A toy brand that sells mainly online needs a screw-together robot for children from three years. The child builds it with large toy screws. A motor unit then plugs into the robot's back and turns its head and arms. The same motor unit, held in a toy grip, is the child's powered screwdriver.

It arrives by parcel, and a child will drop it, hold its arms still and pull it apart by hand. None of this may break it or send it back. Parents fit household cells, which a child must not reach without a tool.

The rest of the play set is fixed, and the robot must fit it:
- driver bit: cross 15.5 × 3.5 mm with round ends, shank 8 mm square and 10 mm long with edges rounded 1 mm
- wrench: mouth 19.5 mm
- grip: two cheeks 39 mm wide that slide over the motor unit
- pilot figure: base 40 mm across, notched at the back, sits in the top of the head

The maker has suppliers for sheet and wire work, plastics, rubber, turned parts, textiles, printing and electronics, and buys standard hardware.

| Target | Value |
|---|---|
| Volume | 60,000 a year |
| Size, motor docked, arms anywhere | 270 high, 270 wide, 250 mm deep at most |
| Mass with cells | 700 g at most |
| Load | a 20 g toy tool in each hand |
| Arm and head speed | 175°/s, both ways |
| Torque for arms and head together | 0.08 N m |
| A held arm gives way at | 0.10 N m |
| Supply | 3 V, 1.7 W in steady running, 3 h per set of cells |
| Parts removed by hand | 10 to 60 N |
| Stands, motor docked | on a 10° slope |
| Drop | 850 mm; no cells or gears exposed |
| Standards | EN 71-1, EN 62115 |

## Design

**One motor, two speeds**

A motor in each joint would need wires through joints that a child takes apart. One motor in the plug-in unit leaves the robot without wires, so the motion travels by gears.

The arms need 175°/s, which is 29 rpm. A screwdriver at 29 rpm is tedious, so I split the reduction. Four stages of 12 to 36 teeth in the motor unit give 81 to 1. A 12 to 48 bevel pair in the torso gives another 4 to 1. A 130-size motor at 9,500 rpm then turns the screwdriver's nose at 117 rpm and the arms at 29 rpm.

At 0.5 mN m from the motor, 0.0005 × 324 × 0.5 gives 0.08 N m, if half is lost in the gears. The worst load is both arms level with their tools. An arm is estimated at 40 g. Even with all of that at the claw, 52 mm from the shoulder axis, two arms and tools need 2 × 0.060 × 9.81 × 0.052 = 0.061 N m. The rest turns the head.

**Why the drive enters below the shoulders**

It would be simplest to plug in at shoulder height. But the neck's mitre gears already sit where neck and shoulder axes cross. The neck gear is 17 mm across, and the web of a crown wheel on that axis would start 5.8 mm from the middle and cut through it. So the crown wheel gets its own axis 24 mm lower, and two 30-tooth spur gears of module 0.8 lift the drive to the cross shaft. This also keeps the motor unit low.

The cross shaft is 3 mm square steel, which drives gears and clutches without keys or pins. Its busiest stretch carries one arm and the neck, 0.17 N m: 170 / (0.208 × 27) = 30 MPa.

The gears are acetal on greased plain journals. The input pinion sees 0.06 N m at a mean radius of 4.2 mm, or 14 N. Over a 5 mm face and a mean module of 0.7, with a Lewis factor of 0.3, that is about 14 MPa at the tooth root.

The torso gears run in a two-part frame, so their axes depend mostly on two small mouldings. Only the input pinion's rear bearing and thrust face are in the torso back, and a ring on the frame centres the two on each other.

**An arm that gives way**

One clutch in the nose would protect the motor. But slipping at 0.06 N m there, it would still put up to 0.24 N m, less losses, on a held arm. So each shoulder and the neck has its own clutch too, set to 0.10 and 0.07 N m.

All four share a cap, a hub and a plate with ten face teeth; only the spring and the drum around it differ. The shoulder spring has 1 mm wire, a 12 mm mean diameter and seven coils. Compressed by 15 mm, it gives 0.82 × 15 = 12 N. At 7 mm radius on 35° flanks that is 0.06 N m before friction, and friction brings it to about 0.10.

The nose's clutch slips at 0.06 / 81 = 0.7 mN m at the motor plus losses, well under the stall torque of 3.5 mN m. The motor keeps turning and the toy clicks, for as long as the fuse holds.

**Joints for small hands**

Toy screws fix arms and legs; two more in the chest hold nothing and are there to practise on. The screw has a 10 mm thread of 3 mm pitch, a cross recess for the bit, and a hexagon of 19.0 to 19.2 mm for the wrench. An arm's screw turns with its shaft, so motion doesn't undo it. Each socket has a single turn of thread. Two plain mould pins form it, where a full thread would need an unscrewing core.

A screw through the head would stand in the pilot's seat, so the head pushes onto a splined drum. Four fingers inside the head catch a groove in a stiff post. The slender parts are thus hidden, and only the stiff drum and post stand bare when the head is off. I estimate 30 N to push on and 30 to 50 N to pull off. The claws use the same idea at 15 to 30 N, and the motor unit's two latches let go at about 25 N.

**Standing up with a motor on its back**

The motor unit weighs about 150 g of the 520 g, centred some 90 mm behind the neck. That moves the centre of mass back by 150 × 90 / 520 = 26 mm. Round feet centred under the legs would leave little behind it, so the feet are 96 mm ovals set 10 mm back, and the heels bear to 56 mm. With the centre of mass about 105 mm up, the robot tips at atan(30 / 105) = 16°. Arms and tools swung back cost about (80 × 25 + 40 × 52) / 560 = 7 mm and leave 12°.

**Cells and wiring**

The motor draws about 0.43 A, so three hours take 1.3 Ah. AAA cells hold about that or less; two AA cells have a margin. They lie in a tray behind a door with a captive M3 screw, for which the toy bit is far too big, so a child needs a real tool to reach them.

A resettable fuse is to hold 0.5 A and trip at 1 A, for a jam in the reducer that no clutch can release; it isn't in the model yet, and must be added to the board. A slide switch gives forward, off and reverse. The cells' plug has two ways and the motor's three, so the two can't be swapped.

**Shells and how they are made**

At 60,000 a year, plastic parts are injection moulded. Shells are ABS for its toughness, 1.5 to 1.6 mm thick and 2 mm in the legs, with 1° of draft on most outer faces and 0.6° on bores and ribs. Toy screws are polypropylene, which slides well in ABS sockets. The clutch plate is PA6 against an acetal hub. Contacts are stamped phosphor bronze, springs are coiled, and the square shafts are cut from drawn bar. Motor, switch, connectors, pins and small screws are bought.

The torso splits into front and back. Split left and right, it would have to be threaded over the cross shaft. Split this way, pads and hip bosses drop into half-round seats and the gearbox onto its bosses, and four screws from behind close it.

**Assembly and service**

Clutches are stacked on their caps and snapped into their drums. The gears are laid in the rear frame, the front frame is screwed on, and the clutches slide onto the shafts. Input pinion, gearbox and hip bosses go into the torso back, then the front closes it. The motor unit is filled in one shell. Screws open torso, head and motor unit for repair; antennae, forearms, wrist rings and feet are cemented, and are replaced with their neighbours.

**Check against the brief**

- Size: met. With the claws turned to their worst, 239 of 270 high, 244 of 270 wide, and 226 of 250 mm deep with an arm swung forward (77 in front, 149 behind).
- Mass: estimated at 520 of 700 g; to be weighed, but a fifth more would still pass.
- Speed: 9,500 / 324 = 29 rpm, or 176°/s, by calculation on fresh cells; it falls below 175 as they drain, and is to be tested. Unless the buyer, still to be asked, means fresh cells, the motor needs a faster winding.
- Torque and tools: 0.081 against the 0.08 N m asked, so no margin; arms and tools take 0.061 N m, plus the head's friction. Gear losses are to be tested: any beyond half cost speed, and call for a stronger motor.
- Held arm: set at 0.10 N m with no margin. Grease and spring tolerance move it, so this is the first thing to test, and the spring the part to correct.
- Supply: 3 × 0.43 = 1.3 of 1.7 W, met in steady running; each start and a held part draw more for a moment. The three hours are to be tested.
- Hand forces: estimated at 15 to 50 N; to be tested. The head's upper end is heavy for a three-year-old. That stays open: if children can't manage it, the fingers' 0.7 mm barbs must be lowered.
- Slope: 12° at worst by estimate; to be tested.
- Play set: sizes met, pilot's key not. The screw's cross recess is 15.8 × 3.8 mm at its floor for the 15.5 × 3.5 mm bit, the nose's socket 8.2 mm at its narrowest for 8, the grip's recess 39.4 mm for 39, and the pilot's well 40.8 mm at its floor for 40. The key there reaches only 0.3 mm into the notch, less than the play of 0.4 mm, and must be longer.
- Drop, parcel and standards: to be tested; the packing has yet to be designed. A loose toy screw is 26 mm long and 22 mm across corners, small enough to need the warning for under-threes.
- Volume: the processes suit it; the moulds' output is not worked out, and must be before they are ordered.

One more weak spot: the fuse holds only 0.07 A more than the motor draws, and a hot room narrows that. A slipping nose draws about 0.8 A, which can open it too. Its rating must be worked out afresh for both, and still trip on a jam's 1.1 A.

design.py (build123d, millimetres) builds the pieces and their assembly, and ends with product, the parts list, where each made piece names the folder of its shop programs. Its other words: bodies: what moves as one, the first standing still; joins: how the copies of a body hold; joints: a tree, each at 0 in the pose drawn; holds_by: the pair that keeps a setting, or hand, or load; stops: copies that meet at the end of a range; couples: gears, screws, belts and cables; springs: their two ends; cables: drawn only; order: each copy with the way it comes from, and how far; show: about six seconds of the product at work; yearly: how many are made in a year; spec: the ratings, loads, sizes and flows of such a product; turn: leaves its place by turning; drives: what moves each axis; tools: tool points with their payload. Part 1 of 3:

FILE: design.py
"""Take-apart screw robot: a toy whose head and arms are turned by a motor unit that plugs into its back."""

from functools import cache
from math import acos, atan2, cos, degrees, hypot, pi, radians, sin, sqrt, tan

from build123d import *



# Mouldings
WALL = 2
SKIN = 1.5  # head, claws, feet and motor unit
TORSO_SKIN = 1.6
RIB = 1.2
DRAFT = 1  # outer faces, degrees
CORE_DRAFT = 0.6  # bores, bosses and ribs, degrees
SHUT_DRAFT = 3  # edges of windows, where steel shuts on steel
PLAY = 0.3  # on the diameter of a running fit
GEAR_PLAY = 0.2  # on the journal of a gear
PILOT_PLAY = 0.1  # on a spigot that locates
END_PLAY = 0.2
GLUE_GAP = 0.06
GATE_ROOM = 0.8

# Tapping screws 2.6 for plastics
SCREW_D, PILOT_D, CLEAR_D, HEAD_ROOM = 2.6, 2.1, 3, 5.6
BOSS_D, TOWER_D = 5.6, 8.2
BAY_SCREW, SHORT_SCREW, LONG_SCREW = 8, 10, 25

# Axes
SHOULDER_Z = 107
HIP_DROP = 33
INPUT_DROP = 24
ARM_PIVOT = 61.5  # where the forearm's axis crosses the shoulder's
ARM_SPLAY = 34
ARM_LEAN = 18
FOOT_X = 48

# Toy screw
TOY_AF, TOY_HEAD = 19, 10
TOY_D, TOY_PITCH, TOY_LENGTH, TOY_GROOVE, TOY_RUNOUT = 10, 3, 16, 1.1, 0.5
CROSS_LENGTH, CROSS_WIDTH, CROSS_DEPTH = 16, 4, 7
TOY_BORE, TOY_WAIST, TOY_VENT, TOY_VENT_PITCH = 3.8, -5, 2.8, 9.6
TOY_CLEAR = 10.6
THREAD_PLAY = 0.22  # a tight screw has taken this up
CHEST_TURNS, LIMB_TURN = (-3, -12), 30  # where the screws stop

# Each socket's thread is moulded in place. It bears 850 N, about what the hollow screw does; the bore guides the screw.
# It has one turn, so that two pins form it in place of an unscrewing core
THREAD_BORE, THREAD_CREST, THREAD_ARC, THREAD_SEAT = 10.3, 8.1, 340, 9.5  # seat: from the screw's head to where the turn starts

# Head: rows of radius and height, from its widest line
HEAD_Z = 169
HEAD_RISE = HEAD_Z - SHOULDER_Z
HEAD_R = 60
CROWN_ROWS = [(HEAD_R, 0), (59, 11), (56, 21.5), (50.5, 31), (42.5, 39), (33, 44.5), (24, 47)]
CHIN_ROWS = [(59.6, -6), (57.5, -16), (54, -24.5), (48.5, -33), (43, -38.5), (38, -42)]
CROWN_TOP, SEAM_R, SEAM = CROWN_ROWS[-1][1], *CHIN_ROWS[0]
LIP_R, LIP_H = 58, 2.5
WELL_D, WELL_DEPTH = 44, 20
GROOVE_W, GROOVE_DEPTH, GROOVE_FROM, GROOVE_TO = 1.3, 0.5, 4, -16
RIVET_X, RIVET_HEIGHTS, RIVET_R, RIVET_PROUD = 6, (38, 23.5, -34.5), 1.8, 0.6
RECESS_R, RECESS_Z = 36.8, -37.5  # takes the top of the torso
HEAD_SCREW_R, HEAD_SCREW_ANGLES, HEAD_SCREW_Z = 29.5, (0, 112, 248), 25

# Antenna
ANTENNA_R, ANTENNA_Z, ANTENNA_LEAN = 41.5, 39.7, 32
ANTENNA_ANGLES = (45, 135, 225, 315)
BALL_D, BALL_Z = 22, 22.5
STALK_FOOT_D, STALK_NECK_D, STALK_H = 16.4, 10.8, 13
BALL_SLOT_W, BALL_SLOT_REACH, BALL_SLOT_FLOOR = 3.4, 8.8, 24.5
BALL_WALL, BALL_PEG = 2.7, 1.4  # a solid ball would sink: it is hollow, with a glued back
SEAT_DEPTH, ROOT_D, ROOT_FLAT, ROOT_END = 1, 6.6, 2.7, 4

# Torso, from the crossing of neck and shoulder axes
TORSO_R, TORSO_TOP, TORSO_EDGE = 36, 23, 3
BELLY_Z, BELLY_H = -53, 13
CHEST_X, CHEST_HEIGHTS, CHEST_D, CHEST_MOUTH = -18, (-12, -40), 15.5, 39
CHEST_BORE, CHEST_BORE_DEPTH, CHEST_THROAT, CHEST_THROAT_DEPTH = 12.6, 2.5, 10.7, 5.2  # a round mouth, and a hexagon behind it
HIP_PAD_X, HIP_BOSS_D, HIP_BOSS_X, HIP_STEP, HIP_STEP_D = 36.8, 19.4, 49, 1.5, 16
HIP_FLANGE_X, HIP_FLANGE_D, HIP_LUG = 31, 23.2, 2.6
HIP_KEY_DROP, HIP_KEY_X = 18, 42
COLLAR_FROM, COLLAR_TO, NECK_LIFT = 21, 30, 0.4  # neck bearing, and the room over the drum's flange
BULKHEAD_X, BULKHEAD_SPAN, PAD_CRADLE = 23.7, (-20.5, 4.6), 31
TORSO_SCREWS = [(20.2, 10), (-20.2, 10), (21, -53), (-21, -53)]
TORSO_SCREW_Y = 14  # where the back's towers meet the front's bosses
DOCK_W, DOCK_TOP, DOCK_BOTTOM, DOCK_END = 46.5, 3.5, -49, 50
DOCK_FLOOR = 27.5
LATCH_X, LATCH_H, LATCH_DROP, LATCH_END = 24.8, 15, 30, 53.5
LATCH_CATCH, LATCH_BARB, LATCH_RAMP = 48.5, 1.2, 1.4  # the unit pulls out with about 25 N

# Shoulder, along its axis
PAD_D, PAD_X = 38, 42
PAD_LUG, PAD_FLAT = 21.2, 20.2
SHAFT_D, SHAFT_FLANGE_D, SHAFT_FROM, SHAFT_TO = 27.4, 30, 27.5, 80
SPLINES, SPLINE_LENGTH, SPLINE_R, SPLINE_W = 20, 17, 12.1, 1.9
HUB_D, HUB_INNER_D, HUB_OUTER_D, HUB_FROM, HUB_WIDEST, HUB_TO = 36, 30.6, 28, 55, 68, 83

# Forearm and claw, along the forearm from the pivot
FOREARM_D, WRIST = 17.6, 35
RING_D, RING_H = 22.4, 4.4
CLAW_AT, CLAW_D, CLAW_BORE, CLAW_DEPTH = 63, 47, 22, 19
CLAW_GAP_IN, CLAW_GAP_OUT = 9.6, 17
CLAW_NECK_D = 16.6

# Two prongs of the hub run up inside the forearm to its lip, so that the cement works in shear on a lap of 9 and more
STUB_D, STUB_W, WRIST_LIP = 14.4, 8.8, 2

# The claw's peg is stiff. Two tongues inside the forearm catch in its groove, and let go at 15 to 30 N
PEG_D, PEG_BORE, PEG_LENGTH, PEG_CATCH, PEG_GROOVE, PEG_FLANK = 10, 4.4, 13.5, 11, 0.5, 40
TONGUE_W, TONGUE_T, TONGUE_END = 4.2, 1.15, 12.4
TONGUE_SPRING = 0.1  # each tongue is sprung so far by the groove's floor, and holds the wrist by friction

# Leg and foot: heights, and distances outward from the foot's centre line
FOOT_W, FOOT_L, FOOT_H, FOOT_BACK, FOOT_CHAMFER = 68, 96, 16, 10, 2.4
FOOT_RIB, FOOT_TONGUE = 22, 4
LEG_W, LEG_ROUND = 25, 11
LUG_IN, LUG_OUT, LUG_BOTTOM = -11, 3, 50
SHIN_FOOT, SHIN_KNEE, SHIN_TOP = (14, 21), (45, 17.8), (62.5, 1)
SHIN_INNER = [(FOOT_H, 0), (36, -1.2), (LUG_BOTTOM, -7)]

# Neck drum with a stiff, closed post. Four fingers inside the head catch in its groove: on with about 30 N, off with 30 to 50 N
DRUM_TOP, DRUM_SPLINES = 44, 12
POST_D, POST_BORE, POST_H, POST_CATCH, POST_GROOVE, POST_FLANK = 13.6, 9.4, 16, 12, 0.8, 25
FINGER_W, FINGER_T, FINGER_BARB = 6, 1.4, 0.7

# Slip clutch, from the cap's outer face; one in each shoulder, the neck and the nose
# The hub turns with a square bar. The plate slides on the cap's two hooks, far enough out that friction can't lock it.
# Hub, plate and spring are stacked on the cap, and the drum is pushed over them until the hooks click into its windows.
BAR, BAR_CORNER, BAR_PRESS, BAR_SLIDE, BAR_DEPTH, BAR_GRIP = 3, 0.2, 0.06, 0.08, 12, 7.5
CLUTCH_BORE, CAP_SPIGOT, CAP_KEY, CAP_GAP = 23.2, 4, 3, 0.15
HOOK_X, HOOK_W, HOOK_T, HOOK_CATCH, HOOK_END, HOOK_BARB = 11.1, 5, 1.3, 9.2, 11, 0.55
RATCHET_TEETH, RATCHET_IN, RATCHET_OUT, RATCHET_Z, RATCHET_FLANK, RATCHET_ROOT = 10, 5.5, 8.5, 4.7, 35, 1.1
PLATE_BACK, PLATE_END = 7.5, 10
SPRING_D, SPRING_WIRE, SPRING_CUP = 13, 1, 1.5
# fitted length, free length, active coils; greased, they slip at 0.10, 0.07 and 0.06 N m
SHOULDER_SPRING, NECK_SPRING, NOSE_SPRING = (31.5, 46.5, 7), (19, 26, 5), (10, 14.5, 4)

# Torso gears, 4 to 1, and their frame
MODULE, BACKLASH, SHIFT = 0.8, 0.17, 0.3  # backlash and shift as shares of the module
SPUR_ADDENDUM, BEVEL_ADDENDUM = 0.9, 1
THRUST_PLAY, FREE_PLAY = 0.05, 0.3  # end play on the side toward which the teeth push a bevel gear, and on the other
INPUT_TEETH, CROWN_TEETH, CROWN_FACE, CROWN_BACK = 12, 48, 5, 7.6
LIFT_TEETH, LIFT_FACE, LIFT_BACK = 30, 3.8, 13.2
MITRE_TEETH, MITRE_FACE, MITRE_FRONT, MITRE_BACK = 20, 3.5, 6.4, 9.6
JOURNAL_D, INPUT_D, SQUARE, SQUARE_LENGTH = 7, 12, 8, 10
CROSS_SHAFT, NECK_SHAFT, NECK_SHAFT_SEAT, STUB_SHAFT = 74, 19, 8, 17
SPACER_D, SPACER_BORE = 7, 4.5
FRAME_X, FRAME_BOTTOM, FRAME_DEPTH, FRAME_WALL = 15.3, -46.5, 22.6, 1.6
FRAME_SCREWS, FRAME_FOOT = [(x, y) for x in (18.4, -18.4) for y in (-6, -42)], 15
FRAME_EAR, FRAME_SPIGOT = 7, 4.8
FRAME_RING, FRAME_DOWEL = 20, 2.6  # a ring round the input pinion centres the frame in the torso, and a dowel in a slot clocks it

# Motor unit: back from its front face, and up from the nose's axis
UNIT_Y, UNIT_W, UNIT_EDGE = 42, 46, 5
UNIT_OUTLINE = [(0, -45), (92, -45), (101, 0), (96, 39), (68, 40), (60, 48), (32, 48), (25, 38.5), (0, 21)]
UNIT_CORNERS = (7, 9, 60, 8, 9, 8, 8, 9, 9)
UNIT_COLLAR_D, UNIT_COLLAR = 38, 7
NOSE_D, NOSE_OUT, NOSE_CAP = 30, 14, 16
GRIP_W, GRIP_TOP, GRIP_DEPTH, GRIP_STEP, GRIP_STEP_DEPTH = 40, 17, 1.2, 2, 2.6
RELIEF, SPANNER_AT, BOLT_AT = 0.5, (18, 7), (74, 9)
TAIL_LUGS, TAIL_LUG_R = [(95, 28), (98, -6)], 9
UNIT_SCREWS, UNIT_SCREW_Z = [(14, 21.3), (9.5, -34), (88, 28), (88, -24)], 8
SLIDER_X, SLIDER_L, SLIDER_W, SWITCH_TRAVEL = 46, 11, 12, 2.5

# Reducer, 81 to 1, from the floor of its case toward the nose
FINE_MODULE, PINION_TEETH, WHEEL_TEETH = 0.5, 12, 36
AXLE_PITCH = FINE_MODULE * (PINION_TEETH + WHEEL_TEETH) / 2
STAGE, WHEEL_FACE, OUTPUT_FACE, WHEEL_HUB = 4.5, 3, 3.5, 0.5
WEB_IN, WEB_OUT, WEB_DEPTH, GATE_POST = 4.2, 7, 1.5, 5.6
MOTOR_PINION_Z, PINION_PRESS, PINION_VENT = 0.9, 0.04, 1
AXLE_D, AXLE_SEAT, AXLE, LAYSHAFT = 2, 4.6, 22, 26
CASE_W, CASE_H, CASE_Y, CASE_DEPTH, CASE_WALL, CASE_FLOOR_X = 25, 44, 8.5, 18.3, 1.8, 39
CASE_SCREWS = [(8.4, 26.4), (-8.4, -9.4)]
MOTOR_D, MOTOR_FLATS, MOTOR_LENGTH, MOTOR_CAP, MOTOR_BOSS, MOTOR_SHAFT, MOTOR_TABS = 20.1, 15.1, 25, 5, 6.1, 9, 6.6
CRADLE = 12

# Bay for two IEC LR6 (AA) cells, up from the door
CELL_D, CELL_LENGTH, CELL_PITCH = 14.3, 50.3, 15.4
BAY_X, BAY_Y, BAY_L, BAY_W, BAY_H, BAY_WALL = 48, -42.8, 58, 30.6, 15, 1.4
DOOR_SCREW, DOOR_END, DOOR_TONGUE, DOOR_CUP = 35.2, 40, 12, 2.8
CAPTIVE_D, CAPTIVE_PITCH, CAPTIVE_WAIST, CAPTIVE_LENGTH, INSERT_D, INSERT_LENGTH = 3, 0.5, 2.2, 10, 4, 4
CONTACT_T, CONTACT_W, CONTACT_SCREW, CONTACT_Z = 0.38, 6, 19.5, 25.2
CONTACT_BEND, CONTACT_RETURN, CONTACT_R, CONTACT_TIP, CONTACT_TAIL = 99, 40, 0.8, 4.5, 7
CONTACT_HOLE, CONTACT_EYE, CONTACT_SET = 2.8, 1.2, 7  # each leg is bent 7 degrees further than it sits, and presses with 2 N

# Switch board
BOARD_L, BOARD_W, BOARD_T, BOARD_Y = 31, 41, 1.6, 35.2
SWITCH_L, SWITCH_W, SWITCH_H, LEVER, LEVER_H = 12.7, 11.4, 6.4, 3, 5
SWITCH_PINS = [(x, y) for y in (-2.4, 2.4) for x in (-4.7, 0, 4.7)]  # each pole's common in the middle, and a throw at each end
SOCKET_PLACES, SOCKET_PITCH, SOCKET_OFFSET, PLUG_TOP = [(-0.4, 14.4), (9.5, 14.4)], 2.5, 0.5, 9.8
SOCKET_WAYS = (2, 3)  # for the cells and the motor, so that their plugs can't be swapped; the motor's middle way is empty
SWITCH_HOLE, SOCKET_HOLE = 1.8, 1

LOW = (Align.CENTER, Align.CENTER, Align.MIN)
HIGH = (Align.CENTER, Align.CENTER, Align.MAX)


def lean(height, angle=CORE_DRAFT):
    """How far a drafted face leans over that height."""
    return abs(height) * tan(radians(angle))


def polar(radius, angle):
    return radius * cos(radians(angle)), radius * sin(radians(angle))


def section(*points, plane=Plane.XZ):
    """A closed outline through points; on XZ they are radius and height."""
    with BuildSketch(plane) as sketch:
        with BuildLine():
            Polyline(*points, close=True)
        make_face()
    return sketch.sketch


def rounded_box(width, height, radius, at=(0, 0)):
    with BuildSketch() as sketch:
        with Locations(at):
            RectangleRounded(width, height, radius)
    return sketch.sketch


def drafted(sketch, wide, narrow, angle=CORE_DRAFT):
    """The outline as drawn at height wide, tapering toward height narrow."""
    prism = Solid.extrude(Pos(0, 0, wide) * sketch.face(), (0, 0, narrow - wide))
    sides = [face for face in prism.faces() if abs(face.normal_at().Z) < 0.5]
    return prism.draft(sides, Plane((0, 0, wide), z_dir=(0, 0, narrow - wide)), angle)


def pin(diameter, tip, root, angle=CORE_DRAFT):
    """A boss or core pin on Z: that diameter at height tip, growing by its draft toward height root."""
    small, large = diameter / 2, diameter / 2 + lean(root - tip, angle)
    radii = (small, large) if tip < root else (large, small)
    return Solid.make_cone(*radii, abs(root - tip), Plane.XY.offset(min(tip, root)))


def rib(length, tip, root, thickness=RIB):
    """A rib along X, of that length and thickness at height tip."""
    grow = 2 * lean(root - tip)
    with BuildSketch() as foot:
        Rectangle(length + grow, thickness + grow)
    return drafted(foot.sketch, root, tip)


def upright_rib(x, low, high, tip, root, thickness=RIB):
    return Pos(x, (low + high) / 2) * Rot(0, 0, 90) * rib(high - low, tip, root, thickness)


def barb_window(hook, free, width, base, top):
    """The way of the core's blade up to a barb: at its top it reaches from the hook, at x, to the barb's free side."""
    way, half, spread = 1 if free > hook else -1, width / 2, lean(top - base, SHUT_DRAFT)
    with BuildPart() as window:
        extrude(section((hook, top), (free, top), (free + way * spread, base), (hook - way * lean(top - base), base)), width, both=True)
        extrude(section((half, top), (-half, top), (-half - spread, base), (half + spread, base), plane=Plane.YZ), 2 * hook, both=True, mode=Mode.INTERSECT)
    return window.part


def finger_blades(width, tip, root, reach):
    """What is left of a sleeve when it is slit into two fingers, on +Y and -Y: that wide at height tip."""
    return drafted(rounded_box(width + 2 * lean(root - tip, SHUT_DRAFT), 2 * reach, 1), root, tip, SHUT_DRAFT)


def screw_well(mouth, joint):
    """The hollow of a screw tower from its mouth: room for the head, a floor, and a cup at height joint for the other shell's boss."""
    way = 1 if joint > mouth else -1
    with BuildPart() as well:
        add(pin(HEAD_ROOM, joint - way * WALL, mouth - way))
        add(pin(CLEAR_D, joint, joint - way * WALL))
        add(pin(BOSS_D + PLAY, joint, joint + way * 2, 5))
    return well.part


def pilot(mouth, floor):
    """The hole in which a tapping screw forms its thread."""
    way, r = 1 if floor > mouth else -1, PILOT_D / 2
    with BuildPart() as hole:
        revolve(section((0, mouth), (r + 0.35, mouth), (r + 0.05, mouth + way * 0.4), (r + 0.05 - lean(floor - mouth), floor), (0, floor)), Axis.Z)
    return hole.part


def inset(rows, depth):
    """Rows of the curve that runs that deep under the head's skin."""
    curve = Edge.make_spline([Vector(row) for row in rows])
    side = 1 if rows[-1][1] > rows[0][1] else -1
    points = [curve.position_at(k / 8) + curve.tangent_at(k / 8).rotate(Axis.Z, 90 * side) * depth for k in range(9)]
    return [(point.X, point.Y) for point in points]


def radius_at(rows, height):
    curve = Edge.make_spline([Vector(row) for row in rows])
    return min((curve.position_at(k / 400) for k in range(401)), key=lambda point: abs(point.Y - height)).X


# ---------------------------------------------------------------- head


def antenna_seat(angle):
    """An antenna's place on the head: Z along its stalk, Y toward the back."""
    way = Vector(*polar(sin(radians(ANTENNA_LEAN)), angle), cos(radians(ANTENNA_LEAN)))
    return Plane((*polar(ANTENNA_R, angle), ANTENNA_Z), x_dir=Vector(0, 1, 0).cross(way), z_dir=way).location


def antenna_root(play=0):
    with BuildSketch() as root:
        Circle(ROOT_D / 2 + play)
        with Locations((0, ROOT_FLAT + play)):
            Rectangle(2 * ROOT_D, ROOT_D, align=(Align.CENTER, Align.MIN), mode=Mode.SUBTRACT)
    return root.sketch


@cache
def antenna_socket():
    """Spot face and keyed hole for one antenna."""
    with BuildPart() as socket:
        add(pin(STALK_FOOT_D + PLAY, -SEAT_DEPTH, 1, ANTENNA_LEAN + DRAFT))
        add(drafted(antenna_root(GLUE_GAP), -SEAT_DEPTH, -ROOT_END))
    return socket.part


def panel_line(rows, start):
    """The V groove down the face and the back of the head, from that height until it runs out past the last row."""
    curve = Plane.YZ * Edge.make_spline([Vector(row) for row in rows])
    path = curve.trim(min((k / 200 for k in range(200)), key=lambda share: abs(curve.position_at(share).Z - start)), 1)
    along = path % 0
    across = Plane(path @ 0, x_dir=(1, 0, 0), z_dir=along if along.Z < 0 else -along)
    vee = section((0, GROOVE_DEPTH), (GROOVE_W, -GROOVE_DEPTH), (-GROOVE_W, -GROOVE_DEPTH), plane=across)
    groove = Solid.sweep(vee.face(), Wire([path, Edge.make_line(path @ 1, path @ 1 + path % 1 * 3)]))
    return [groove, groove.rotate(Axis.Z, 180)]


def rivets(rows, heights):
    """The small domes beside the groove, front and back."""
    sunk = inset(rows, RIVET_R - RIVET_PROUD)
    with BuildPart() as domes:
        for z in heights:
            r, slope = radius_at(sunk, z), (radius_at(sunk, z - 1) - radius_at(sunk, z + 1)) / 2
            y = sqrt(r**2 - RIVET_X**2)
            with Locations(*[Plane((RIVET_X, side * y, z), z_dir=(RIVET_X, side * y, slope * r)) for side in (1, -1)]):
                Sphere(RIVET_R, arc_size1=20, align=None)
    return domes.part


def head_screw_places():
    return [polar(HEAD_SCREW_R, angle) for angle in HEAD_SCREW_ANGLES]


@cache
def crown(depth):
    """The dome of the head, that deep under its skin, from the widest line up."""
    rows = inset(CROWN_ROWS, depth)
    with BuildPart() as dome:
        with BuildSketch(Plane.XZ):
            with BuildLine():
                Spline(*rows)
                Polyline(rows[-1], (0, rows[-1][1]), (0, rows[0][1]), rows[0])
            make_face()
        revolve(axis=Axis.Z)
    return dome.part


@cache
def make_head_top():
    well_r, floor = WELL_D / 2, CROWN_TOP - WELL_DEPTH
    inner = [row for row in inset(CROWN_ROWS, SKIN) if row[1] > 10 and row[0] > well_r + 2 * SKIN]
    pad = drafted(rounded_box(17, 19.4, 8, (ANTENNA_R - 1.4, 0)), CROWN_TOP, HEAD_SCREW_Z).split(Plane(antenna_seat(0)).offset(-SEAT_DEPTH - SKIN))
    with BuildPart() as bosses:
        with Locations(*head_screw_places()):
            add(pin(BOSS_D, HEAD_SCREW_Z, CROWN_TOP))
        for angle in ANTENNA_ANGLES:  # upright pads, cut square to the stalks
            add(pad.rotate(Axis.Z, angle))
        add(crown(SKIN / 2), mode=Mode.INTERSECT)
    with BuildPart() as top:
        with BuildSketch(Plane.XZ):
            with BuildLine():
                ThreePointArc((SEAM_R, SEAM), (HEAD_R - 0.1, SEAM / 2), (HEAD_R, 0))
                Spline(*CROWN_ROWS)
                TangentArc(CROWN_ROWS[-1], (well_r, CROWN_TOP - 1.4), tangent=(-1, 0.2))
                Polyline((well_r, CROWN_TOP - 1.4), (well_r - 0.6, floor + 1), (well_r - 1.6, floor), (0, floor), (0, floor - SKIN),
                         (well_r - 0.6, floor - SKIN), (well_r + SKIN - 0.6, floor), (well_r + SKIN, CROWN_TOP - SKIN))
                Spline((well_r + SKIN, CROWN_TOP - SKIN), *inner[::-1], (LIP_R - 0.2, 5))
                Polyline((LIP_R - 0.2, 5), (LIP_R + 0.05, SEAM), (SEAM_R, SEAM))
            make_face()
        revolve(axis=Axis.Z)
        add(bosses.part)
        with Locations((0, well_r - 0.8, 0)):  # key that turns the set's loose pilot figure to the front
            add(rib(2.6, CROWN_TOP - 3, floor - 1, SKIN).rotate(Axis.Z, 90))
        add(rivets(CROWN_ROWS, RIVET_HEIGHTS[:2]))
        add(panel_line(CROWN_ROWS, GROOVE_FROM), mode=Mode.SUBTRACT)
        with Locations(*head_screw_places()):
            add(pilot(HEAD_SCREW_Z, CROWN_TOP - 4.5), mode=Mode.SUBTRACT)
        with Locations(*map(antenna_seat, ANTENNA_ANGLES)):
            add(antenna_socket(), mode=Mode.SUBTRACT)
    return top.part


FINGER_BORE = POST_D + PLAY
FINGER_ROOT, FINGER_CATCH = DRUM_TOP + SKIN - HEAD_RISE, DRUM_TOP + POST_CATCH - HEAD_RISE


def head_blades():
    blades = finger_blades(FINGER_W, FINGER_CATCH + 1.5, FINGER_ROOT, POST_D)
    return [blades, blades.rotate(Axis.Z, 90)]


def head_fingers():
    """They stand on the roof of the neck's socket, where no hand reaches them."""
    r, crest = FINGER_BORE / 2, POST_D / 2 - FINGER_BARB
    with BuildPart() as blades:
        add(head_blades())
    with BuildPart() as fingers:
        revolve(section((r + lean(POST_CATCH), FINGER_ROOT), (r, FINGER_CATCH - 2.4), (crest, FINGER_CATCH - 0.5), (crest, FINGER_CATCH), (r, FINGER_CATCH + r - crest),
                        (r + FINGER_T - 0.2, FINGER_CATCH + r - crest), (r + FINGER_T + 0.15, FINGER_ROOT + 0.5), (r + FINGER_T + 0.65, FINGER_ROOT)), Axis.Z)
        add(blades.part, mode=Mode.INTERSECT)
    return fingers.part


@cache
def make_head_bottom():
    rim_r, rim = CHIN_ROWS[-1]
    inner = [row for row in inset(CHIN_ROWS, SKIN) if RECESS_Z < row[1] < -18]
    step, roof, hole = COLLAR_TO + 1 - HEAD_RISE, DRUM_TOP - HEAD_RISE, FINGER_BORE / 2 + lean(POST_CATCH)
    wide, bore, lip = SHAFT_D / 2 + WALL + 2 * PLAY, SHAFT_D / 2, LIP_R - 1.5 * PLAY
    with BuildPart() as bottom:
        with BuildSketch(Plane.XZ):
            with BuildLine():
                Spline(*CHIN_ROWS)
                Polyline((rim_r, rim), (RECESS_R + 0.2, rim), (RECESS_R, RECESS_Z - 1.5), (RECESS_R - 1.5, RECESS_Z),
                         (wide + 0.6, RECESS_Z), (wide, RECESS_Z + 0.6), (wide - 0.1, step), (bore + 0.6, step), (bore, step + 0.6),
                         (bore - 0.15, roof), (hole + 0.8, roof), (hole, roof + 0.8), (hole, roof + SKIN),
                         (bore + SKIN - 0.3, roof + SKIN), (bore + SKIN - 0.1, step + SKIN), (wide + SKIN - 0.2, step + SKIN),
                         (wide + SKIN, RECESS_Z + SKIN), (RECESS_R - 0.8, RECESS_Z + SKIN), (RECESS_R + SKIN, RECESS_Z - 0.8), (RECESS_R + 4.2, RECESS_Z - 0.8))
                Spline((RECESS_R + 4.2, RECESS_Z - 0.8), *inner[::-1], (lip - RIB - 0.3, -14))
                Polyline((lip - RIB - 0.3, -14), (lip - RIB, SEAM + LIP_H), (lip - 0.4, SEAM + LIP_H), (lip - 0.05, SEAM + LIP_H - 0.6), (lip, SEAM), (SEAM_R, SEAM))
            make_face()
        revolve(axis=Axis.Z)
        add(head_fingers())
        with PolarLocations(0, SPLINES, start_angle=180 / SPLINES):
            add(spline_rib(roof + 0.5, roof - DRUM_SPLINES + 1))
        with Locations(*head_screw_places()):
            add(pin(TOWER_D, HEAD_SCREW_Z + 1.5, RECESS_Z + 1))
            add(screw_well(RECESS_Z, HEAD_SCREW_Z), mode=Mode.SUBTRACT)
        add(rivets(CHIN_ROWS, RIVET_HEIGHTS[2:]))
        add(panel_line(CHIN_ROWS, GROOVE_TO), mode=Mode.SUBTRACT)
    return bottom.part


def ball_slots():
    with BuildSketch() as slots:
        with PolarLocations(BALL_SLOT_REACH / 2 - BALL_SLOT_W / 4, 3, start_angle=90):
            SlotOverall(BALL_SLOT_REACH + BALL_SLOT_W / 2, BALL_SLOT_W)
    return drafted(slots.sketch, BALL_Z + BALL_D / 2, BALL_SLOT_FLOOR)


def ball_back():
    """What lies behind the middle of the ball and above the stalk."""
    return Plane.XZ * drafted(rounded_box(2 * BALL_D, 2 * BALL_D, 1, (0, STALK_H + BALL_D)), 0, -BALL_D, -DRAFT)


def ball_pegs(play=0):
    with BuildPart() as pegs:
        with Locations(Plane.XZ.location):
            with Locations(*[(side * (BALL_D - BALL_WALL - 0.2) / 2, BALL_Z) for side in (1, -1)]):
                add(pin(BALL_PEG + play, -BALL_PEG - 4 * play, 0))
        chamfer(pegs.edges().group_by(Axis.Y)[-1], 0.3)
    return pegs.part


@cache
def antenna_body():
    foot, neck = STALK_FOOT_D / 2, STALK_NECK_D / 2
    with BuildPart() as body:
        revolve(section((0, -SEAT_DEPTH), (foot, -SEAT_DEPTH), (foot, 0), (neck, STALK_H + 0.5), (0, STALK_H + 0.5)), Axis.Z)
        with Locations((0, 0, BALL_Z)):
            Sphere(BALL_D / 2, rotation=(0, 0, 90))
            Sphere(BALL_D / 2 - BALL_WALL, rotation=(0, 0, 90), mode=Mode.SUBTRACT)
        add(ball_slots(), mode=Mode.SUBTRACT)
    return body.part


@cache
def make_antenna():
    with BuildPart() as pocket:
        outline = section((-4.3, 1.8), (4.3, 1.8), (2.7, STALK_H - 2), (-2.7, STALK_H - 2), plane=Plane.XY)
        add(Plane.XZ * drafted(outline, -STALK_FOOT_D / 2, STALK_FOOT_D / 2, DRAFT))
        split(bisect_by=Plane((0, -5.2, 0), z_dir=(0, 1, -0.2)))
    with BuildPart() as antenna:
        add(antenna_body())
        add(ball_back(), mode=Mode.SUBTRACT)
        add(ball_pegs())
        add(drafted(antenna_root(), -SEAT_DEPTH, -ROOT_END))
        chamfer(antenna.faces().sort_by(Axis.Z)[0].edges(), 0.4)
        add(pocket.part, mode=Mode.SUBTRACT)
        add(pin(ROOT_D / 2 - 0.4, 0, -ROOT_END), mode=Mode.SUBTRACT)
    return antenna.part


@cache
def make_antenna_cap():
    with BuildPart() as cap:
        add(antenna_body())
        add(ball_back(), mode=Mode.INTERSECT)
        add(ball_pegs(GLUE_GAP), mode=Mode.SUBTRACT)
    return cap.part


# ---------------------------------------------------------------- toy screw, arms and legs


def thread_turn(inner, outer, narrow, wide, height=0, arc=360):
    """A right-hand turn of a trapezoid between two radii, starting on +X at that height."""
    profile = section((inner, height - narrow / 2), (outer, height - wide / 2), (outer, height + wide / 2), (inner, height + narrow / 2))
    path = Edge.make_helix(TOY_PITCH, TOY_PITCH * arc / 360, inner, center=(0, 0, height))
    return Solid.sweep(profile.face(), Wire([path]), is_frenet=True)


THREAD_START = -THREAD_SEAT
THREAD_MIDDLE = THREAD_START + TOY_PITCH * THREAD_ARC / 720


def socket_bore(mouth, end):
    """The bore of a toy screw's socket between those heights, from the screw's head; it is narrowest round the thread."""
    r, top, bottom = THREAD_BORE / 2, 2 * THREAD_MIDDLE - THREAD_START, THREAD_START
    wide = r + lean(mouth - top)
    with BuildPart() as bore:
        revolve(section((0, mouth), (wide + 0.4, mouth), (wide, mouth - 0.4), (r, top), (r, bottom), (r + lean(bottom - end), end), (0, end)), Axis.Z)
    return bore.part


@cache
def socket_thread():
    return thread_turn(THREAD_CREST / 2, THREAD_BORE / 2 + 0.1, 0.55, 1.93, THREAD_START, THREAD_ARC)


@cache
def screw_recess():
    """Cross recess, central bore and the four breathing holes of a toy screw."""
    with BuildPart() as recess:
        with BuildSketch(mode=Mode.PRIVATE) as cross:
            RectangleRounded(CROSS_LENGTH, CROSS_WIDTH, 1.3)
            RectangleRounded(CROSS_WIDTH, CROSS_LENGTH, 1.3)
        add(drafted(cross.sketch, TOY_HEAD, TOY_HEAD - CROSS_DEPTH, DRAFT))
        for end in (TOY_HEAD - CROSS_DEPTH, -TOY_LENGTH):  # a pin from each end, drafted toward the waist at which they meet
            add(pin(TOY_BORE - 0.2, TOY_WAIST, end))
        with GridLocations(TOY_VENT_PITCH, TOY_VENT_PITCH, 2, 2):
            add(pin(TOY_VENT - 0.1, 0, TOY_HEAD))
    return recess.part


@cache
def make_toy_screw():
    r = TOY_D / 2
    with BuildPart() as screw:
        revolve(section((0, 0), (r, 0), (r, 1.5 - TOY_LENGTH), (r - 1.3, -TOY_LENGTH), (0, -TOY_LENGTH)), Axis.Z)
        for turn in range(1, TOY_LENGTH // TOY_PITCH + 2):
            add(thread_turn(r - TOY_GROOVE, r + 0.2, 0.7, 2.2, THREAD_PLAY - TOY_RUNOUT - turn * TOY_PITCH), mode=Mode.SUBTRACT)
        with BuildSketch():
            RegularPolygon(TOY_AF / 2 + 0.1, 6, major_radius=False)
        extrude(amount=TOY_HEAD, taper=CORE_DRAFT)
        fillet(screw.faces().sort_by(Axis.Z)[-1].edges(), 0.5)
        add(screw_recess(), mode=Mode.SUBTRACT)
    return screw.part


def spline_rib(root, tip):
    """One rib of a splined socket, on +X."""
    return drafted(rounded_box(2.4, SPLINE_W - PLAY, 0.3, (SPLINE_R + PLAY + 1.1, 0)), root, tip)


def spline_groove(mouth, end):
    return drafted(rounded_box(3, SPLINE_W, 0.3, (SPLINE_R + 1.4, 0)), mouth, end)


def forearm_place():
    """The forearm in the hub, whose Z is the shoulder's axis."""
    return Pos(0, 0, ARM_PIVOT) * Rot(0, 90 - ARM_SPLAY, 0)


@cache
def hub_barrel():
    widest = (HUB_D / 2, HUB_WIDEST)
    with BuildPart() as barrel:
        with BuildSketch(Plane.XZ) as profile:
            with BuildLine():
                TangentArc(widest, (HUB_INNER_D / 2, HUB_FROM), tangent=(-0.02, -1))
                TangentArc(widest, (HUB_OUTER_D / 2, HUB_TO), tangent=(-0.02, 1))
                Polyline((HUB_INNER_D / 2, HUB_FROM), (0, HUB_FROM), (0, HUB_TO), (HUB_OUTER_D / 2, HUB_TO))
            make_face()
            fillet(profile.vertices().group_by(Axis.Y)[-1].sort_by(Axis.X)[-1], 1)
        revolve(axis=Axis.Z)
    return barrel.part.rotate(Axis.Z, 180)


WRIST_BORE, TONGUE_ROOT, PEG_FLOOR = PEG_D + GEAR_PLAY, WRIST - WRIST_LIP, WRIST - PEG_LENGTH - END_PLAY


def peg_room(floor):
    """The gap between the hub's prongs, from that height up."""
    outline = rounded_box(WRIST_BORE + 2 * lean(FOREARM_D / 2), WRIST, 0.5, (0, floor + WRIST / 2))
    return [Plane.XZ * drafted(outline, side * FOREARM_D / 2, 0) for side in (1, -1)]


def hub_stub():
    """The prongs, and between them a pin on which the hollow end of the claw's peg turns."""
    root = HUB_D / 4
    with BuildPart() as spigot:
        add(pin(PEG_BORE, PEG_FLOOR + 3.6, root))
        chamfer(spigot.faces().sort_by(Axis.Z)[-1].edges(), 0.6)
        for side in (1, -1):
            add(Plane.XZ * drafted(rounded_box(WALL, PEG_FLOOR - root, 0.3, (0, (PEG_FLOOR + root) / 2)), 0, side * STUB_W / 2))
    with BuildPart() as stub:
        add(pin(STUB_D - GLUE_GAP, TONGUE_ROOT - END_PLAY, root))
        chamfer(stub.faces().sort_by(Axis.Z)[-1].edges(), 0.3)
        Box(2 * STUB_D, STUB_W, 2 * WRIST, mode=Mode.INTERSECT)
        add(peg_room(0), mode=Mode.SUBTRACT)
        add(spigot.part)
    return forearm_place() * stub.part


@cache
def make_arm_hub():
    bore = (SHAFT_D - 2 * lean(HUB_FROM - SHAFT_FROM) + PLAY) / 2
    with BuildPart() as hub:
        add(hub_barrel())
        add([forearm_place() * room for room in peg_room(PEG_FLOOR)], mode=Mode.SUBTRACT)
        add(hub_stub())
        revolve(section((0, HUB_FROM), (bore + 0.4, HUB_FROM), (bore, HUB_FROM + 0.4), (bore - lean(SHAFT_TO - HUB_FROM), SHAFT_TO),
                        (TOY_CLEAR / 2, SHAFT_TO), (TOY_CLEAR / 2 + 0.1, HUB_TO), (0, HUB_TO)), Axis.Z, mode=Mode.SUBTRACT)
        with PolarLocations(0, SPLINES):
            add(spline_rib(SHAFT_TO + 0.5, SHAFT_TO - SPLINE_LENGTH + 1))
    return hub.part


def tongue_blades():
    return finger_blades(TONGUE_W, WRIST - TONGUE_END, TONGUE_ROOT, STUB_D)


def tongues():
    """They hang from the forearm's lip, inside its wall, which also stops them before they are bent too far."""
    r, crest, catch, end = WRIST_BORE / 2, PEG_D / 2 - PEG_GROOVE - TONGUE_SPRING, WRIST - PEG_CATCH + 0.1, WRIST - TONGUE_END
    flank = (r - crest) / tan(radians(PEG_FLANK))
    with BuildPart() as pair:
        revolve(section((r + 0.08, TONGUE_ROOT), (r, catch + 2.2), (crest, catch + 0.6), (crest, catch), (r, catch - flank), (r + 0.05, end),
                        (r + TONGUE_T - 0.1, end), (r + TONGUE_T + 0.03, TONGUE_ROOT)), Axis.Z)
        add(tongue_blades(), mode=Mode.INTERSECT)
    return pair.part


@cache
def make_forearm():
    r, room = WRIST_BORE / 2 + 0.08, STUB_D / 2
    with BuildPart() as forearm:
        add(pin(FOREARM_D - 2 * lean(WRIST - HUB_D / 4), HUB_D / 4, WRIST))
        add(forearm_place().inverse() * hub_barrel(), mode=Mode.SUBTRACT)
        revolve(section((0, 0), (room + lean(TONGUE_ROOT), 0), (room, TONGUE_ROOT), (r, TONGUE_ROOT), (r, WRIST - 0.6), (r + 0.6, WRIST), (0, WRIST)), Axis.Z, mode=Mode.SUBTRACT)
        add(tongues())
    return forearm.part


@cache
def make_wrist_ring():
    bore, outer = (CLAW_NECK_D + GLUE_GAP) / 2, RING_D / 2
    with BuildPart() as ring:
        with BuildSketch(Plane.XZ):
            with BuildLine():
                arc = ThreePointArc((outer - RING_H / 2, RING_H / 2), (outer, 0), (outer - RING_H / 2, -RING_H / 2))
                Polyline(arc @ 1, (bore + 0.3, -RING_H / 2), (bore, 0.3 - RING_H / 2), (bore, RING_H / 2 - 0.3), (bore + 0.3, RING_H / 2), arc @ 0)
            make_face()
        revolve(axis=Axis.Z)
    return ring.part


def claw_outline(depth=0):
    """The claw's C, that deep under its skin; it opens toward +Y."""
    inner, outer = CLAW_GAP_IN / 2, CLAW_GAP_OUT / 2
    near, far = sqrt((CLAW_BORE / 2) ** 2 - inner**2), sqrt((CLAW_D / 2) ** 2 - outer**2)
    flare = (outer - inner) / (far - near)
    edge = [(inner + flare * (y - near) + depth * hypot(1, flare), y) for y in (0, CLAW_D)]
    with BuildSketch() as outline:
        Circle(CLAW_D / 2 - depth)
        Circle(CLAW_BORE / 2 + depth, mode=Mode.SUBTRACT)
        Polygon(*edge, *[(-x, y) for x, y in edge[::-1]], align=None, mode=Mode.SUBTRACT)
        fillet([corner for corner in outline.vertices() if corner.Y > 1], 1.2 if not depth else 0.6)
    return outline.sketch


def peg_bore(end):
    """The core of the peg, from the claw's neck to that distance from its centre."""
    return Plane.XZ * pin(PEG_BORE, CLAW_AT - WRIST, end)


def claw_peg():
    face, r = CLAW_AT - WRIST, PEG_D / 2
    catch, tip, floor = face + PEG_CATCH, face + PEG_LENGTH, r - PEG_GROOVE
    flank = PEG_GROOVE / tan(radians(PEG_FLANK))
    rows = [(0, face - 1), (r + 0.4, face - 1), (r + 0.4, face), (r, face + 0.4), (r, catch - 2.6), (floor, catch - 1.4), (floor, catch), (r, catch + flank), (r, catch + 0.9), (r - 0.8, tip), (0, tip)]
    with BuildPart() as peg:
        revolve(section(*[(x, -y) for x, y in rows], plane=Plane.XY), Axis.Y)
        add(peg_bore(tip + 1), mode=Mode.SUBTRACT)
    return peg.part


@cache
def make_claw():
    half, face, neck, root = CLAW_DEPTH / 2, CLAW_AT - WRIST, CLAW_NECK_D / 2, CLAW_D / 2 - 4
    with BuildPart() as claw:
        add(drafted(claw_outline(), 0, half, DRAFT))
        fillet(claw.faces().sort_by(Axis.Z)[-1].edges(), 0.8)
        add(drafted(claw_outline(), 0, -half, CORE_DRAFT))
        revolve(section((0, -root), (neck, -root), (neck, 0.4 - face), (neck - 0.3, 0.1 - face), (PEG_D / 2 + 1, -face), (0, -face), plane=Plane.XY), Axis.Y)
        add(drafted(claw_outline(SKIN - 0.1), -half, half - SKIN), mode=Mode.SUBTRACT)
        add(drafted(rounded_box(10, face - WALL - root, 1.5, (0, (WALL - face - root) / 2)), -half, half / 2), mode=Mode.SUBTRACT)
        add(claw_peg())
    return claw.part


@cache
def foot_body(depth=0):
    """Half a foot, that deep under its skin: X along it, Y up, Z out from its centre line."""
    with BuildPart() as foot:
        with BuildSketch(Plane.XZ.offset(-depth)):
            SlotOverall(FOOT_L - 2 * depth, FOOT_W - 2 * depth)
        extrude(amount=2 * depth - FOOT_H)
        chamfer(foot.faces().sort_by(Axis.Y)[-1].edges(), FOOT_CHAMFER - depth / 2)
        fillet(foot.faces().sort_by(Axis.Y)[0].edges(), 1.6 - depth / 2)
        rise = lean(FOOT_W)
        wedge = section((depth, 0), (FOOT_H - depth, 0), (FOOT_H - depth - rise, FOOT_W), (depth + rise, FOOT_W), plane=Plane.YZ)
        extrude(wedge, FOOT_L, both=True, mode=Mode.INTERSECT)
    return foot.part


def foot_room(pitch):
    """The hollow of half a foot, with three ribs at that pitch; the shin stands on two of them."""
    with BuildPart() as room:
        add(foot_body(SKIN))
        with Locations((pitch, FOOT_H / 2), (0, FOOT_H / 2), (-pitch, FOOT_H / 2)):
            add(rib(FOOT_H, 0, FOOT_W / 2).rotate(Axis.Z, 90), mode=Mode.SUBTRACT)
    return room.part


@cache
def make_foot_half():
    pitch = FOOT_RIB - RIB - 2 * GLUE_GAP
    with BuildPart() as half:
        add(foot_body())
        add(foot_room(pitch), mode=Mode.SUBTRACT)
        with Locations((pitch, FOOT_H / 2), (-pitch, FOOT_H / 2)):  # tongues that go between the walls and ribs of the leg's half
            add(drafted(rounded_box(RIB, FOOT_H - 2 * SKIN - PLAY, 0.3), 0, -FOOT_TONGUE, 2))
    return half.part


def behind_leg(reach=FOOT_L):
    """All that lies on the torso's side of the leg's open edge."""
    with BuildPart() as side:
        with BuildSketch(Plane.YZ):
            with BuildLine():
                ThreePointArc(*SHIN_INNER)
                Polyline(SHIN_INNER[-1], (LUG_BOTTOM + 0.4, LUG_IN), (2 * reach, LUG_IN), (2 * reach, -reach), (-reach, -reach), (-reach, 0), SHIN_INNER[0])
            make_face()
        extrude(amount=reach, both=True)
    return side.part


@cache
def leg_body(depth=0):
    """The bowed shin and the hip lug, that deep under their skin."""
    back, hip, half = LUG_IN - 1, SHOULDER_Z - HIP_DROP, LEG_W / 2 - depth
    flanks = section((-half, back), (half, back), (half - lean(FOOT_W, DRAFT), back + FOOT_W), (lean(FOOT_W, DRAFT) - half, back + FOOT_W))
    foot = (FOOT_H - 0.2 if depth else SHIN_FOOT[0] + 0.6, SHIN_FOOT[1] - depth)
    knee, top = (SHIN_KNEE[0] - depth / 5, SHIN_KNEE[1] - depth), (SHIN_TOP[0] - depth * 0.85, SHIN_TOP[1] - depth / 2)
    with BuildPart() as shin:
        with BuildSketch(Plane.YZ):
            with BuildLine():
                bow = TangentArc(foot, knee, tangent=(1, 0))
                shoulder = TangentArc(knee, top, tangent=bow % 1)
                end = shoulder @ 1 + (shoulder % 1) * ((shoulder @ 1).Y - back + LEG_ROUND) / -(shoulder % 1).Y
                Polyline(top, end, (foot[0] + lean(FOOT_W) * (-1 if depth else 0), end.Y), foot)
            make_face()
        extrude(amount=half + 1, both=True)
        extrude(flanks.moved(Pos(0, 2 * hip, 0)), 3 * hip, dir=(0, -1, 0), mode=Mode.INTERSECT)
        fillet([edge for edge in shin.edges() if edge.geom_type != GeomType.LINE and abs(edge.center().X) > 5], LEG_ROUND - depth)
    with BuildPart() as leg:
        with BuildSketch(Plane.XY.offset(back)):
            with Locations((0, hip)):
                Circle(half)
                Rectangle(2 * half, hip - LUG_BOTTOM, align=(Align.CENTER, Align.MAX))
        extrude(amount=LUG_OUT - depth - back, taper=DRAFT)
        fillet(leg.faces().sort_by(Axis.Z)[-1].edges(), 1.2 - depth / 4)
        add(shin.part)
    return leg.part


@cache
def make_left_leg():
    hip = SHOULDER_Z - HIP_DROP
    with BuildPart() as leg:
        add(leg_body())
        add(leg_body(WALL), mode=Mode.SUBTRACT)
        with Locations((0, hip - HIP_BOSS_D / 2 - 1)):  # the hip boss rests on this rib
            add(rib(LEG_W - 3, LUG_IN + 1, LUG_OUT - 1, 1.4))
        add(behind_leg(), mode=Mode.SUBTRACT)
        with Locations((FOOT_BACK, 0)):
            add(foot_body())
            add(foot_room(FOOT_RIB), mode=Mode.SUBTRACT)
        with Locations((0, hip)):
            add(pin(TOY_CLEAR, LUG_OUT - WALL, LUG_OUT), mode=Mode.SUBTRACT)
    return leg.part


@cache
def make_right_leg():
    with BuildPart() as leg:
        add(make_left_leg())
        mirror(about=Plane.YZ, mode=Mode.REPLACE)
    return leg.part


# ---------------------------------------------------------------- torso
# Halves lie with their open side on XY: Y is up, Z points out of the robot.

INPUT_AT, HIP_AT = (0, -INPUT_DROP), (0, -HIP_DROP)
SHOULDER_CAP = SHAFT_FROM - WALL
NECK_CAP = FRAME_X + END_PLAY


@cache
def torso_body(depth=0):
    """Half the torso, that deep under its skin."""
    r, top = TORSO_R - depth, TORSO_TOP - depth
    with BuildPart() as body:
        with BuildSketch():
            with Locations((0, BELLY_Z)):
                Ellipse(r, BELLY_H - depth)
                Rectangle(2 * r, top - BELLY_Z + 1, align=(Align.CENTER, Align.MIN))
            split(bisect_by=Plane.YZ)
        revolve(axis=Axis.Y, revolution_arc=-180)
        split(bisect_by=Plane((0, top, 0), z_dir=(0, 1, tan(radians(DRAFT)))), keep=Keep.BOTTOM)
        fillet(body.faces().sort_by(Axis.Y)[-1].edges().filter_by(GeomType.LINE, reverse=True), TORSO_EDGE - depth)
    return body.part


def along_x(*points, height=0):
    """A solid turned about a line across the torso, from rows of distance and radius; the left and the right one."""
    with BuildPart() as turned:
        revolve(section(*[(x, height + r) for x, r in points], plane=Plane.XY), Axis((0, height, 0), (1, 0, 0)))
        mirror(about=Plane.YZ)
    return turned.part


def torso_openings(reach=DOCK_END):
    """Half-round seats in the rim: shoulder pads, hip bosses with a notch for their lugs, and neck."""
    pad, hip, neck = (PAD_D + 2 * PLAY) / 2, (HIP_BOSS_D + PILOT_PLAY) / 2, (SHAFT_D + PLAY) / 2
    with BuildPart() as seats:
        add(along_x((SHOULDER_CAP, 0), (SHOULDER_CAP, pad), (reach, pad), (reach, 0)))
        add(along_x((HIP_FLANGE_X, 0), (HIP_FLANGE_X, hip), (reach, hip), (reach, 0), height=-HIP_DROP))
        for side in (1, -1):
            notch = rounded_box(reach - HIP_FLANGE_X - 1, HIP_FLANGE_D / 2, 0.3, (side * (reach + HIP_FLANGE_X + 1) / 2, -HIP_DROP - HIP_FLANGE_D / 4))
            add(drafted(notch, 0, (HIP_LUG + PILOT_PLAY) / 2, SHUT_DRAFT))
        revolve(section((0, COLLAR_FROM - 1), (neck, COLLAR_FROM - 1), (neck - lean(reach - COLLAR_FROM + 1), reach), (0, reach), plane=Plane.XY), Axis.Y)
    return seats.part


def pad_lug(play=0):
    """The flange on a shoulder pad's inner end."""
    flat, r = PAD_FLAT + play, PAD_LUG + play
    with BuildSketch() as lug:
        Circle(r)
        Polygon((0, flat), (-r, flat - lean(r)), (-r, lean(r) - flat), (0, -flat), (r, lean(r) - flat), (r, flat - lean(r)), align=None, mode=Mode.INTERSECT)
    return lug.sketch


def bulkheads():
    """At each shoulder a wall on which pad and clutch cap bear, and a cradle round the pad's flange against a load on the arm; its foot backs the hip boss."""
    with BuildPart() as walls:
        add(upright_rib(SHOULDER_CAP + 0.9, -PAD_CRADLE, TORSO_TOP, 0, TORSO_R, TORSO_SKIN))
        add(upright_rib(SHOULDER_CAP - 0.2, *BULKHEAD_SPAN, 0, TORSO_R))
        extrude(Plane((0, 0, 0), (0, 0, -1), (1, 0, 0)) * pad_lug(END_PLAY), TORSO_R, dir=(1, 0, 0), mode=Mode.SUBTRACT)
        add(drafted(rounded_box(2 * WALL, 2 * (PAD_FLAT + GATE_ROOM), 0.3, (SHOULDER_CAP + 1, 0)), 0, WALL), mode=Mode.SUBTRACT)  # room for the mark of the pad's gate
        add(upright_rib(BULKHEAD_X + 0.7, *BULKHEAD_SPAN, 0, TORSO_R, 1.4))
        extrude(section((SHOULDER_CAP - 0.9, 0), (SHOULDER_CAP, 0), (SHOULDER_CAP, 1.6)), -BULKHEAD_SPAN[0], both=True, mode=Mode.SUBTRACT)  # lead-in
        with Locations((HIP_FLANGE_X - 2.35, 1 - PAD_CRADLE)):
            add(rib(4.4, HIP_BOSS_D / 4, TORSO_R))
        mirror(about=Plane.YZ)
        add(torso_body(TORSO_SKIN / 2), mode=Mode.INTERSECT)
        Cylinder(BAR - 0.3, 2 * TORSO_R, rotation=(0, 90, 0), mode=Mode.SUBTRACT)
    return walls.part

@cache
def torso_half():
    """What front and back have in common."""
    half, collar = LEG_W / 2 + 0.5, SHAFT_D / 2 + WALL
    low = LUG_BOTTOM - SHOULDER_Z
    with BuildPart() as pads:
        with BuildSketch(Plane.YZ) as outline:
            with Locations((-HIP_DROP, 0)):
                Circle(half)
            Polygon((-HIP_DROP, half), (low + 0.5, half), (low, 0), (-HIP_DROP, 0), align=None)
            fillet(outline.vertices().sort_by_distance((low, half, 0))[0], 4)
        extrude(amount=HIP_PAD_X + 1, both=True)
        add(drafted(rounded_box(2 * HIP_PAD_X, 200, 1), 0, half + 1), mode=Mode.INTERSECT)
    with BuildPart() as shell:
        add(torso_body())
        add(pads.part)
        with Locations((0, -HIP_DROP - HIP_KEY_DROP)):  # keys that keep the feet level
            add(rib(2 * HIP_KEY_X, LEG_W / 2 - WALL - PLAY, 0, WALL))
        add(torso_body(TORSO_SKIN), mode=Mode.SUBTRACT)
        revolve(section((0, COLLAR_FROM + 1), (collar, COLLAR_FROM + 1), (collar, COLLAR_TO - 0.6), (collar - 0.6, COLLAR_TO), (0, COLLAR_TO), plane=Plane.XY), Axis.Y)
        split(bisect_by=Plane.XY)
        add(torso_openings(), mode=Mode.SUBTRACT)
        add(bulkheads())
    return shell.part


def chest_places():
    return [(CHEST_X, y) for y in CHEST_HEIGHTS]


CHEST_SEATS = [Pos(CHEST_X, y, CHEST_MOUTH) * Rot(0, 0, turn) for y, turn in zip(CHEST_HEIGHTS, CHEST_TURNS)]
HIP_SEAT = Pos(0, 0, FOOT_X + LUG_OUT) * Rot(0, 0, LIMB_TURN)


@cache
def make_hip_boss():
    """A tube round the socket of the leg's screw. Its flange lies against the inside of the torso's wall, and a lug in the seam keeps it from turning."""
    r, flange, sleeve, step = HIP_BOSS_D / 2, HIP_FLANGE_D / 2, THREAD_BORE / 2 + SKIN, HIP_BOSS_X - HIP_STEP
    seat, top = HIP_SEAT.position.Z, r - lean(step - TORSO_R + WALL)
    with BuildPart() as boss:
        add(pin(HIP_FLANGE_D - 0.2, TORSO_R, HIP_FLANGE_X, DRAFT))
        Cylinder(TORSO_R - TORSO_SKIN - 0.05, 2 * HIP_FLANGE_D, rotation=(90, 0, 0), mode=Mode.INTERSECT)
        revolve(section((0, HIP_FLANGE_X), (r + 0.03, HIP_FLANGE_X), (top, step - 0.5), (top - 0.5, step), (HIP_STEP_D / 2, step), (HIP_STEP_D / 2 - 0.05, HIP_BOSS_X - 0.4),
                        (HIP_STEP_D / 2 - 0.4, HIP_BOSS_X), (0, HIP_BOSS_X)), Axis.Z)
        add(drafted(rounded_box(HIP_LUG, 2.4, 0.3, (0, 1.4 - flange)), HIP_FLANGE_X + 1, HIP_PAD_X - END_PLAY))
        revolve(section((0, HIP_FLANGE_X), (r - SKIN + 0.05, HIP_FLANGE_X), (top - SKIN, step - SKIN), (sleeve + 0.08, step - SKIN), (sleeve, HIP_PAD_X + 2), (0, HIP_PAD_X + 2)), Axis.Z, mode=Mode.SUBTRACT)
        with Locations(HIP_SEAT):
            add(socket_bore(HIP_BOSS_X - seat, HIP_PAD_X - seat), mode=Mode.SUBTRACT)
            add(socket_thread())
    return boss.part


def chest_mouth():
    with BuildPart() as mouth:
        add(pin(CHEST_BORE, -CHEST_BORE_DEPTH, 0, DRAFT))
        with BuildSketch(Plane.XY.offset(-CHEST_BORE_DEPTH)):
            RegularPolygon(CHEST_THROAT / 2, 6, major_radius=False, rotation=90)
        extrude(amount=CHEST_BORE_DEPTH - CHEST_THROAT_DEPTH, taper=DRAFT)
    return mouth.part


@cache
def make_torso_front():
    with BuildPart() as sockets:
        with Locations(*chest_places()):
            add(pin(CHEST_D, CHEST_MOUTH, TORSO_R / 2, DRAFT))
        fillet(sockets.edges().group_by(Axis.Z)[-1], 0.5)
        add(torso_body(TORSO_SKIN / 2), mode=Mode.SUBTRACT)
    with BuildPart() as bosses:
        with Locations(*chest_places()):
            add(pin(THREAD_BORE + 2 * WALL, CHEST_MOUTH - TOY_LENGTH + 1.5, TORSO_R))
        with Locations(*TORSO_SCREWS):
            add(pin(BOSS_D, TORSO_SCREW_Y, TORSO_R))
        add(torso_body(TORSO_SKIN / 3), mode=Mode.INTERSECT)
    with BuildPart() as front:
        add(torso_half())
        add(sockets.part)
        add(bosses.part)
        with Locations(*[(x, y, CHEST_MOUTH) for x, y in chest_places()]):
            add(chest_mouth(), mode=Mode.SUBTRACT)
        with Locations(*CHEST_SEATS):
            add(socket_bore(0, -TOY_LENGTH), mode=Mode.SUBTRACT)
            add(socket_thread())
        with Locations(*TORSO_SCREWS):
            add(pilot(TORSO_SCREW_Y, TORSO_SCREW_Y + 13), mode=Mode.SUBTRACT)
    return front.part


LATCH_CREST = LATCH_CATCH + LATCH_RAMP + 0.2


def latch_windows():
    """The core reaches the undersides of the latches' barbs through these."""
    window = barb_window(LATCH_X + 0.15, UNIT_W / 2 - LATCH_BARB - 0.1, LATCH_H, TORSO_R / 2, LATCH_CREST)
    return [Pos(0, -LATCH_DROP) * window.rotate(Axis.Z, turn) for turn in (0, 180)]


def dock_latch():
    tip = UNIT_W / 2 - LATCH_BARB
    root, end = LATCH_H / 2 + lean(LATCH_CREST - 20, SHUT_DRAFT), LATCH_H / 2 - lean(LATCH_END - LATCH_CREST, SHUT_DRAFT)
    with BuildPart() as latch:
        extrude(section((LATCH_X + 0.3, 20), (LATCH_X + WALL + 0.8, 20), (LATCH_X + WALL - 0.3, LATCH_END), (tip + 2, LATCH_END), (tip, LATCH_CREST + 0.2),
                        (tip, LATCH_CATCH + LATCH_RAMP), (tip + LATCH_BARB, LATCH_CATCH), (LATCH_X, LATCH_CATCH)), LATCH_H, both=True)
        with BuildSketch(Plane.YZ) as side:
            Polygon((-root, 20), (root, 20), (end, LATCH_END), (-end, LATCH_END), align=None)
            fillet(side.vertices().group_by(Axis.Y)[-1], 3)
        extrude(amount=TORSO_R, mode=Mode.INTERSECT)
    return latch.part


def dock_well():
    """Takes the motor unit's collar and nose, and carries the input pinion."""
    with BuildPart() as well:
        add(pin(UNIT_COLLAR_D + PLAY - 0.1, DOCK_FLOOR, UNIT_Y))
        with Locations((0, 0, UNIT_Y - 0.6)):
            Cone(UNIT_COLLAR_D / 2 + 0.1, UNIT_COLLAR_D / 2 + 0.7, 0.6, align=LOW)
        add(pin(INPUT_D + GEAR_PLAY, DOCK_FLOOR - WALL, DOCK_FLOOR))
    return well.part


def frame_seat():
    """The ring on the dock's floor that takes the gear frame's ring."""
    r, floor, mouth = (FRAME_RING + PILOT_PLAY) / 2, DOCK_FLOOR - WALL, FRAME_DEPTH + 0.4
    with BuildPart() as seat:
        revolve(section((r, floor), (r + 0.02, mouth + 0.5), (r + 0.5, mouth), (r + RIB + 0.2, mouth), (r + RIB + 0.3, floor)), Axis.Z)
    return seat.part


def dowel_slot():
    """It lies along the line to the ring, so that the dowel only clocks the frame."""
    x, y = FRAME_SCREWS[0]
    with BuildSketch() as slot:
        with Locations((x, y)):
            SlotOverall(FRAME_DOWEL + 0.8, FRAME_DOWEL + PILOT_PLAY, rotation=degrees(atan2(y + INPUT_DROP, x)))
    return drafted(slot.sketch, FRAME_FOOT, FRAME_FOOT + 9)
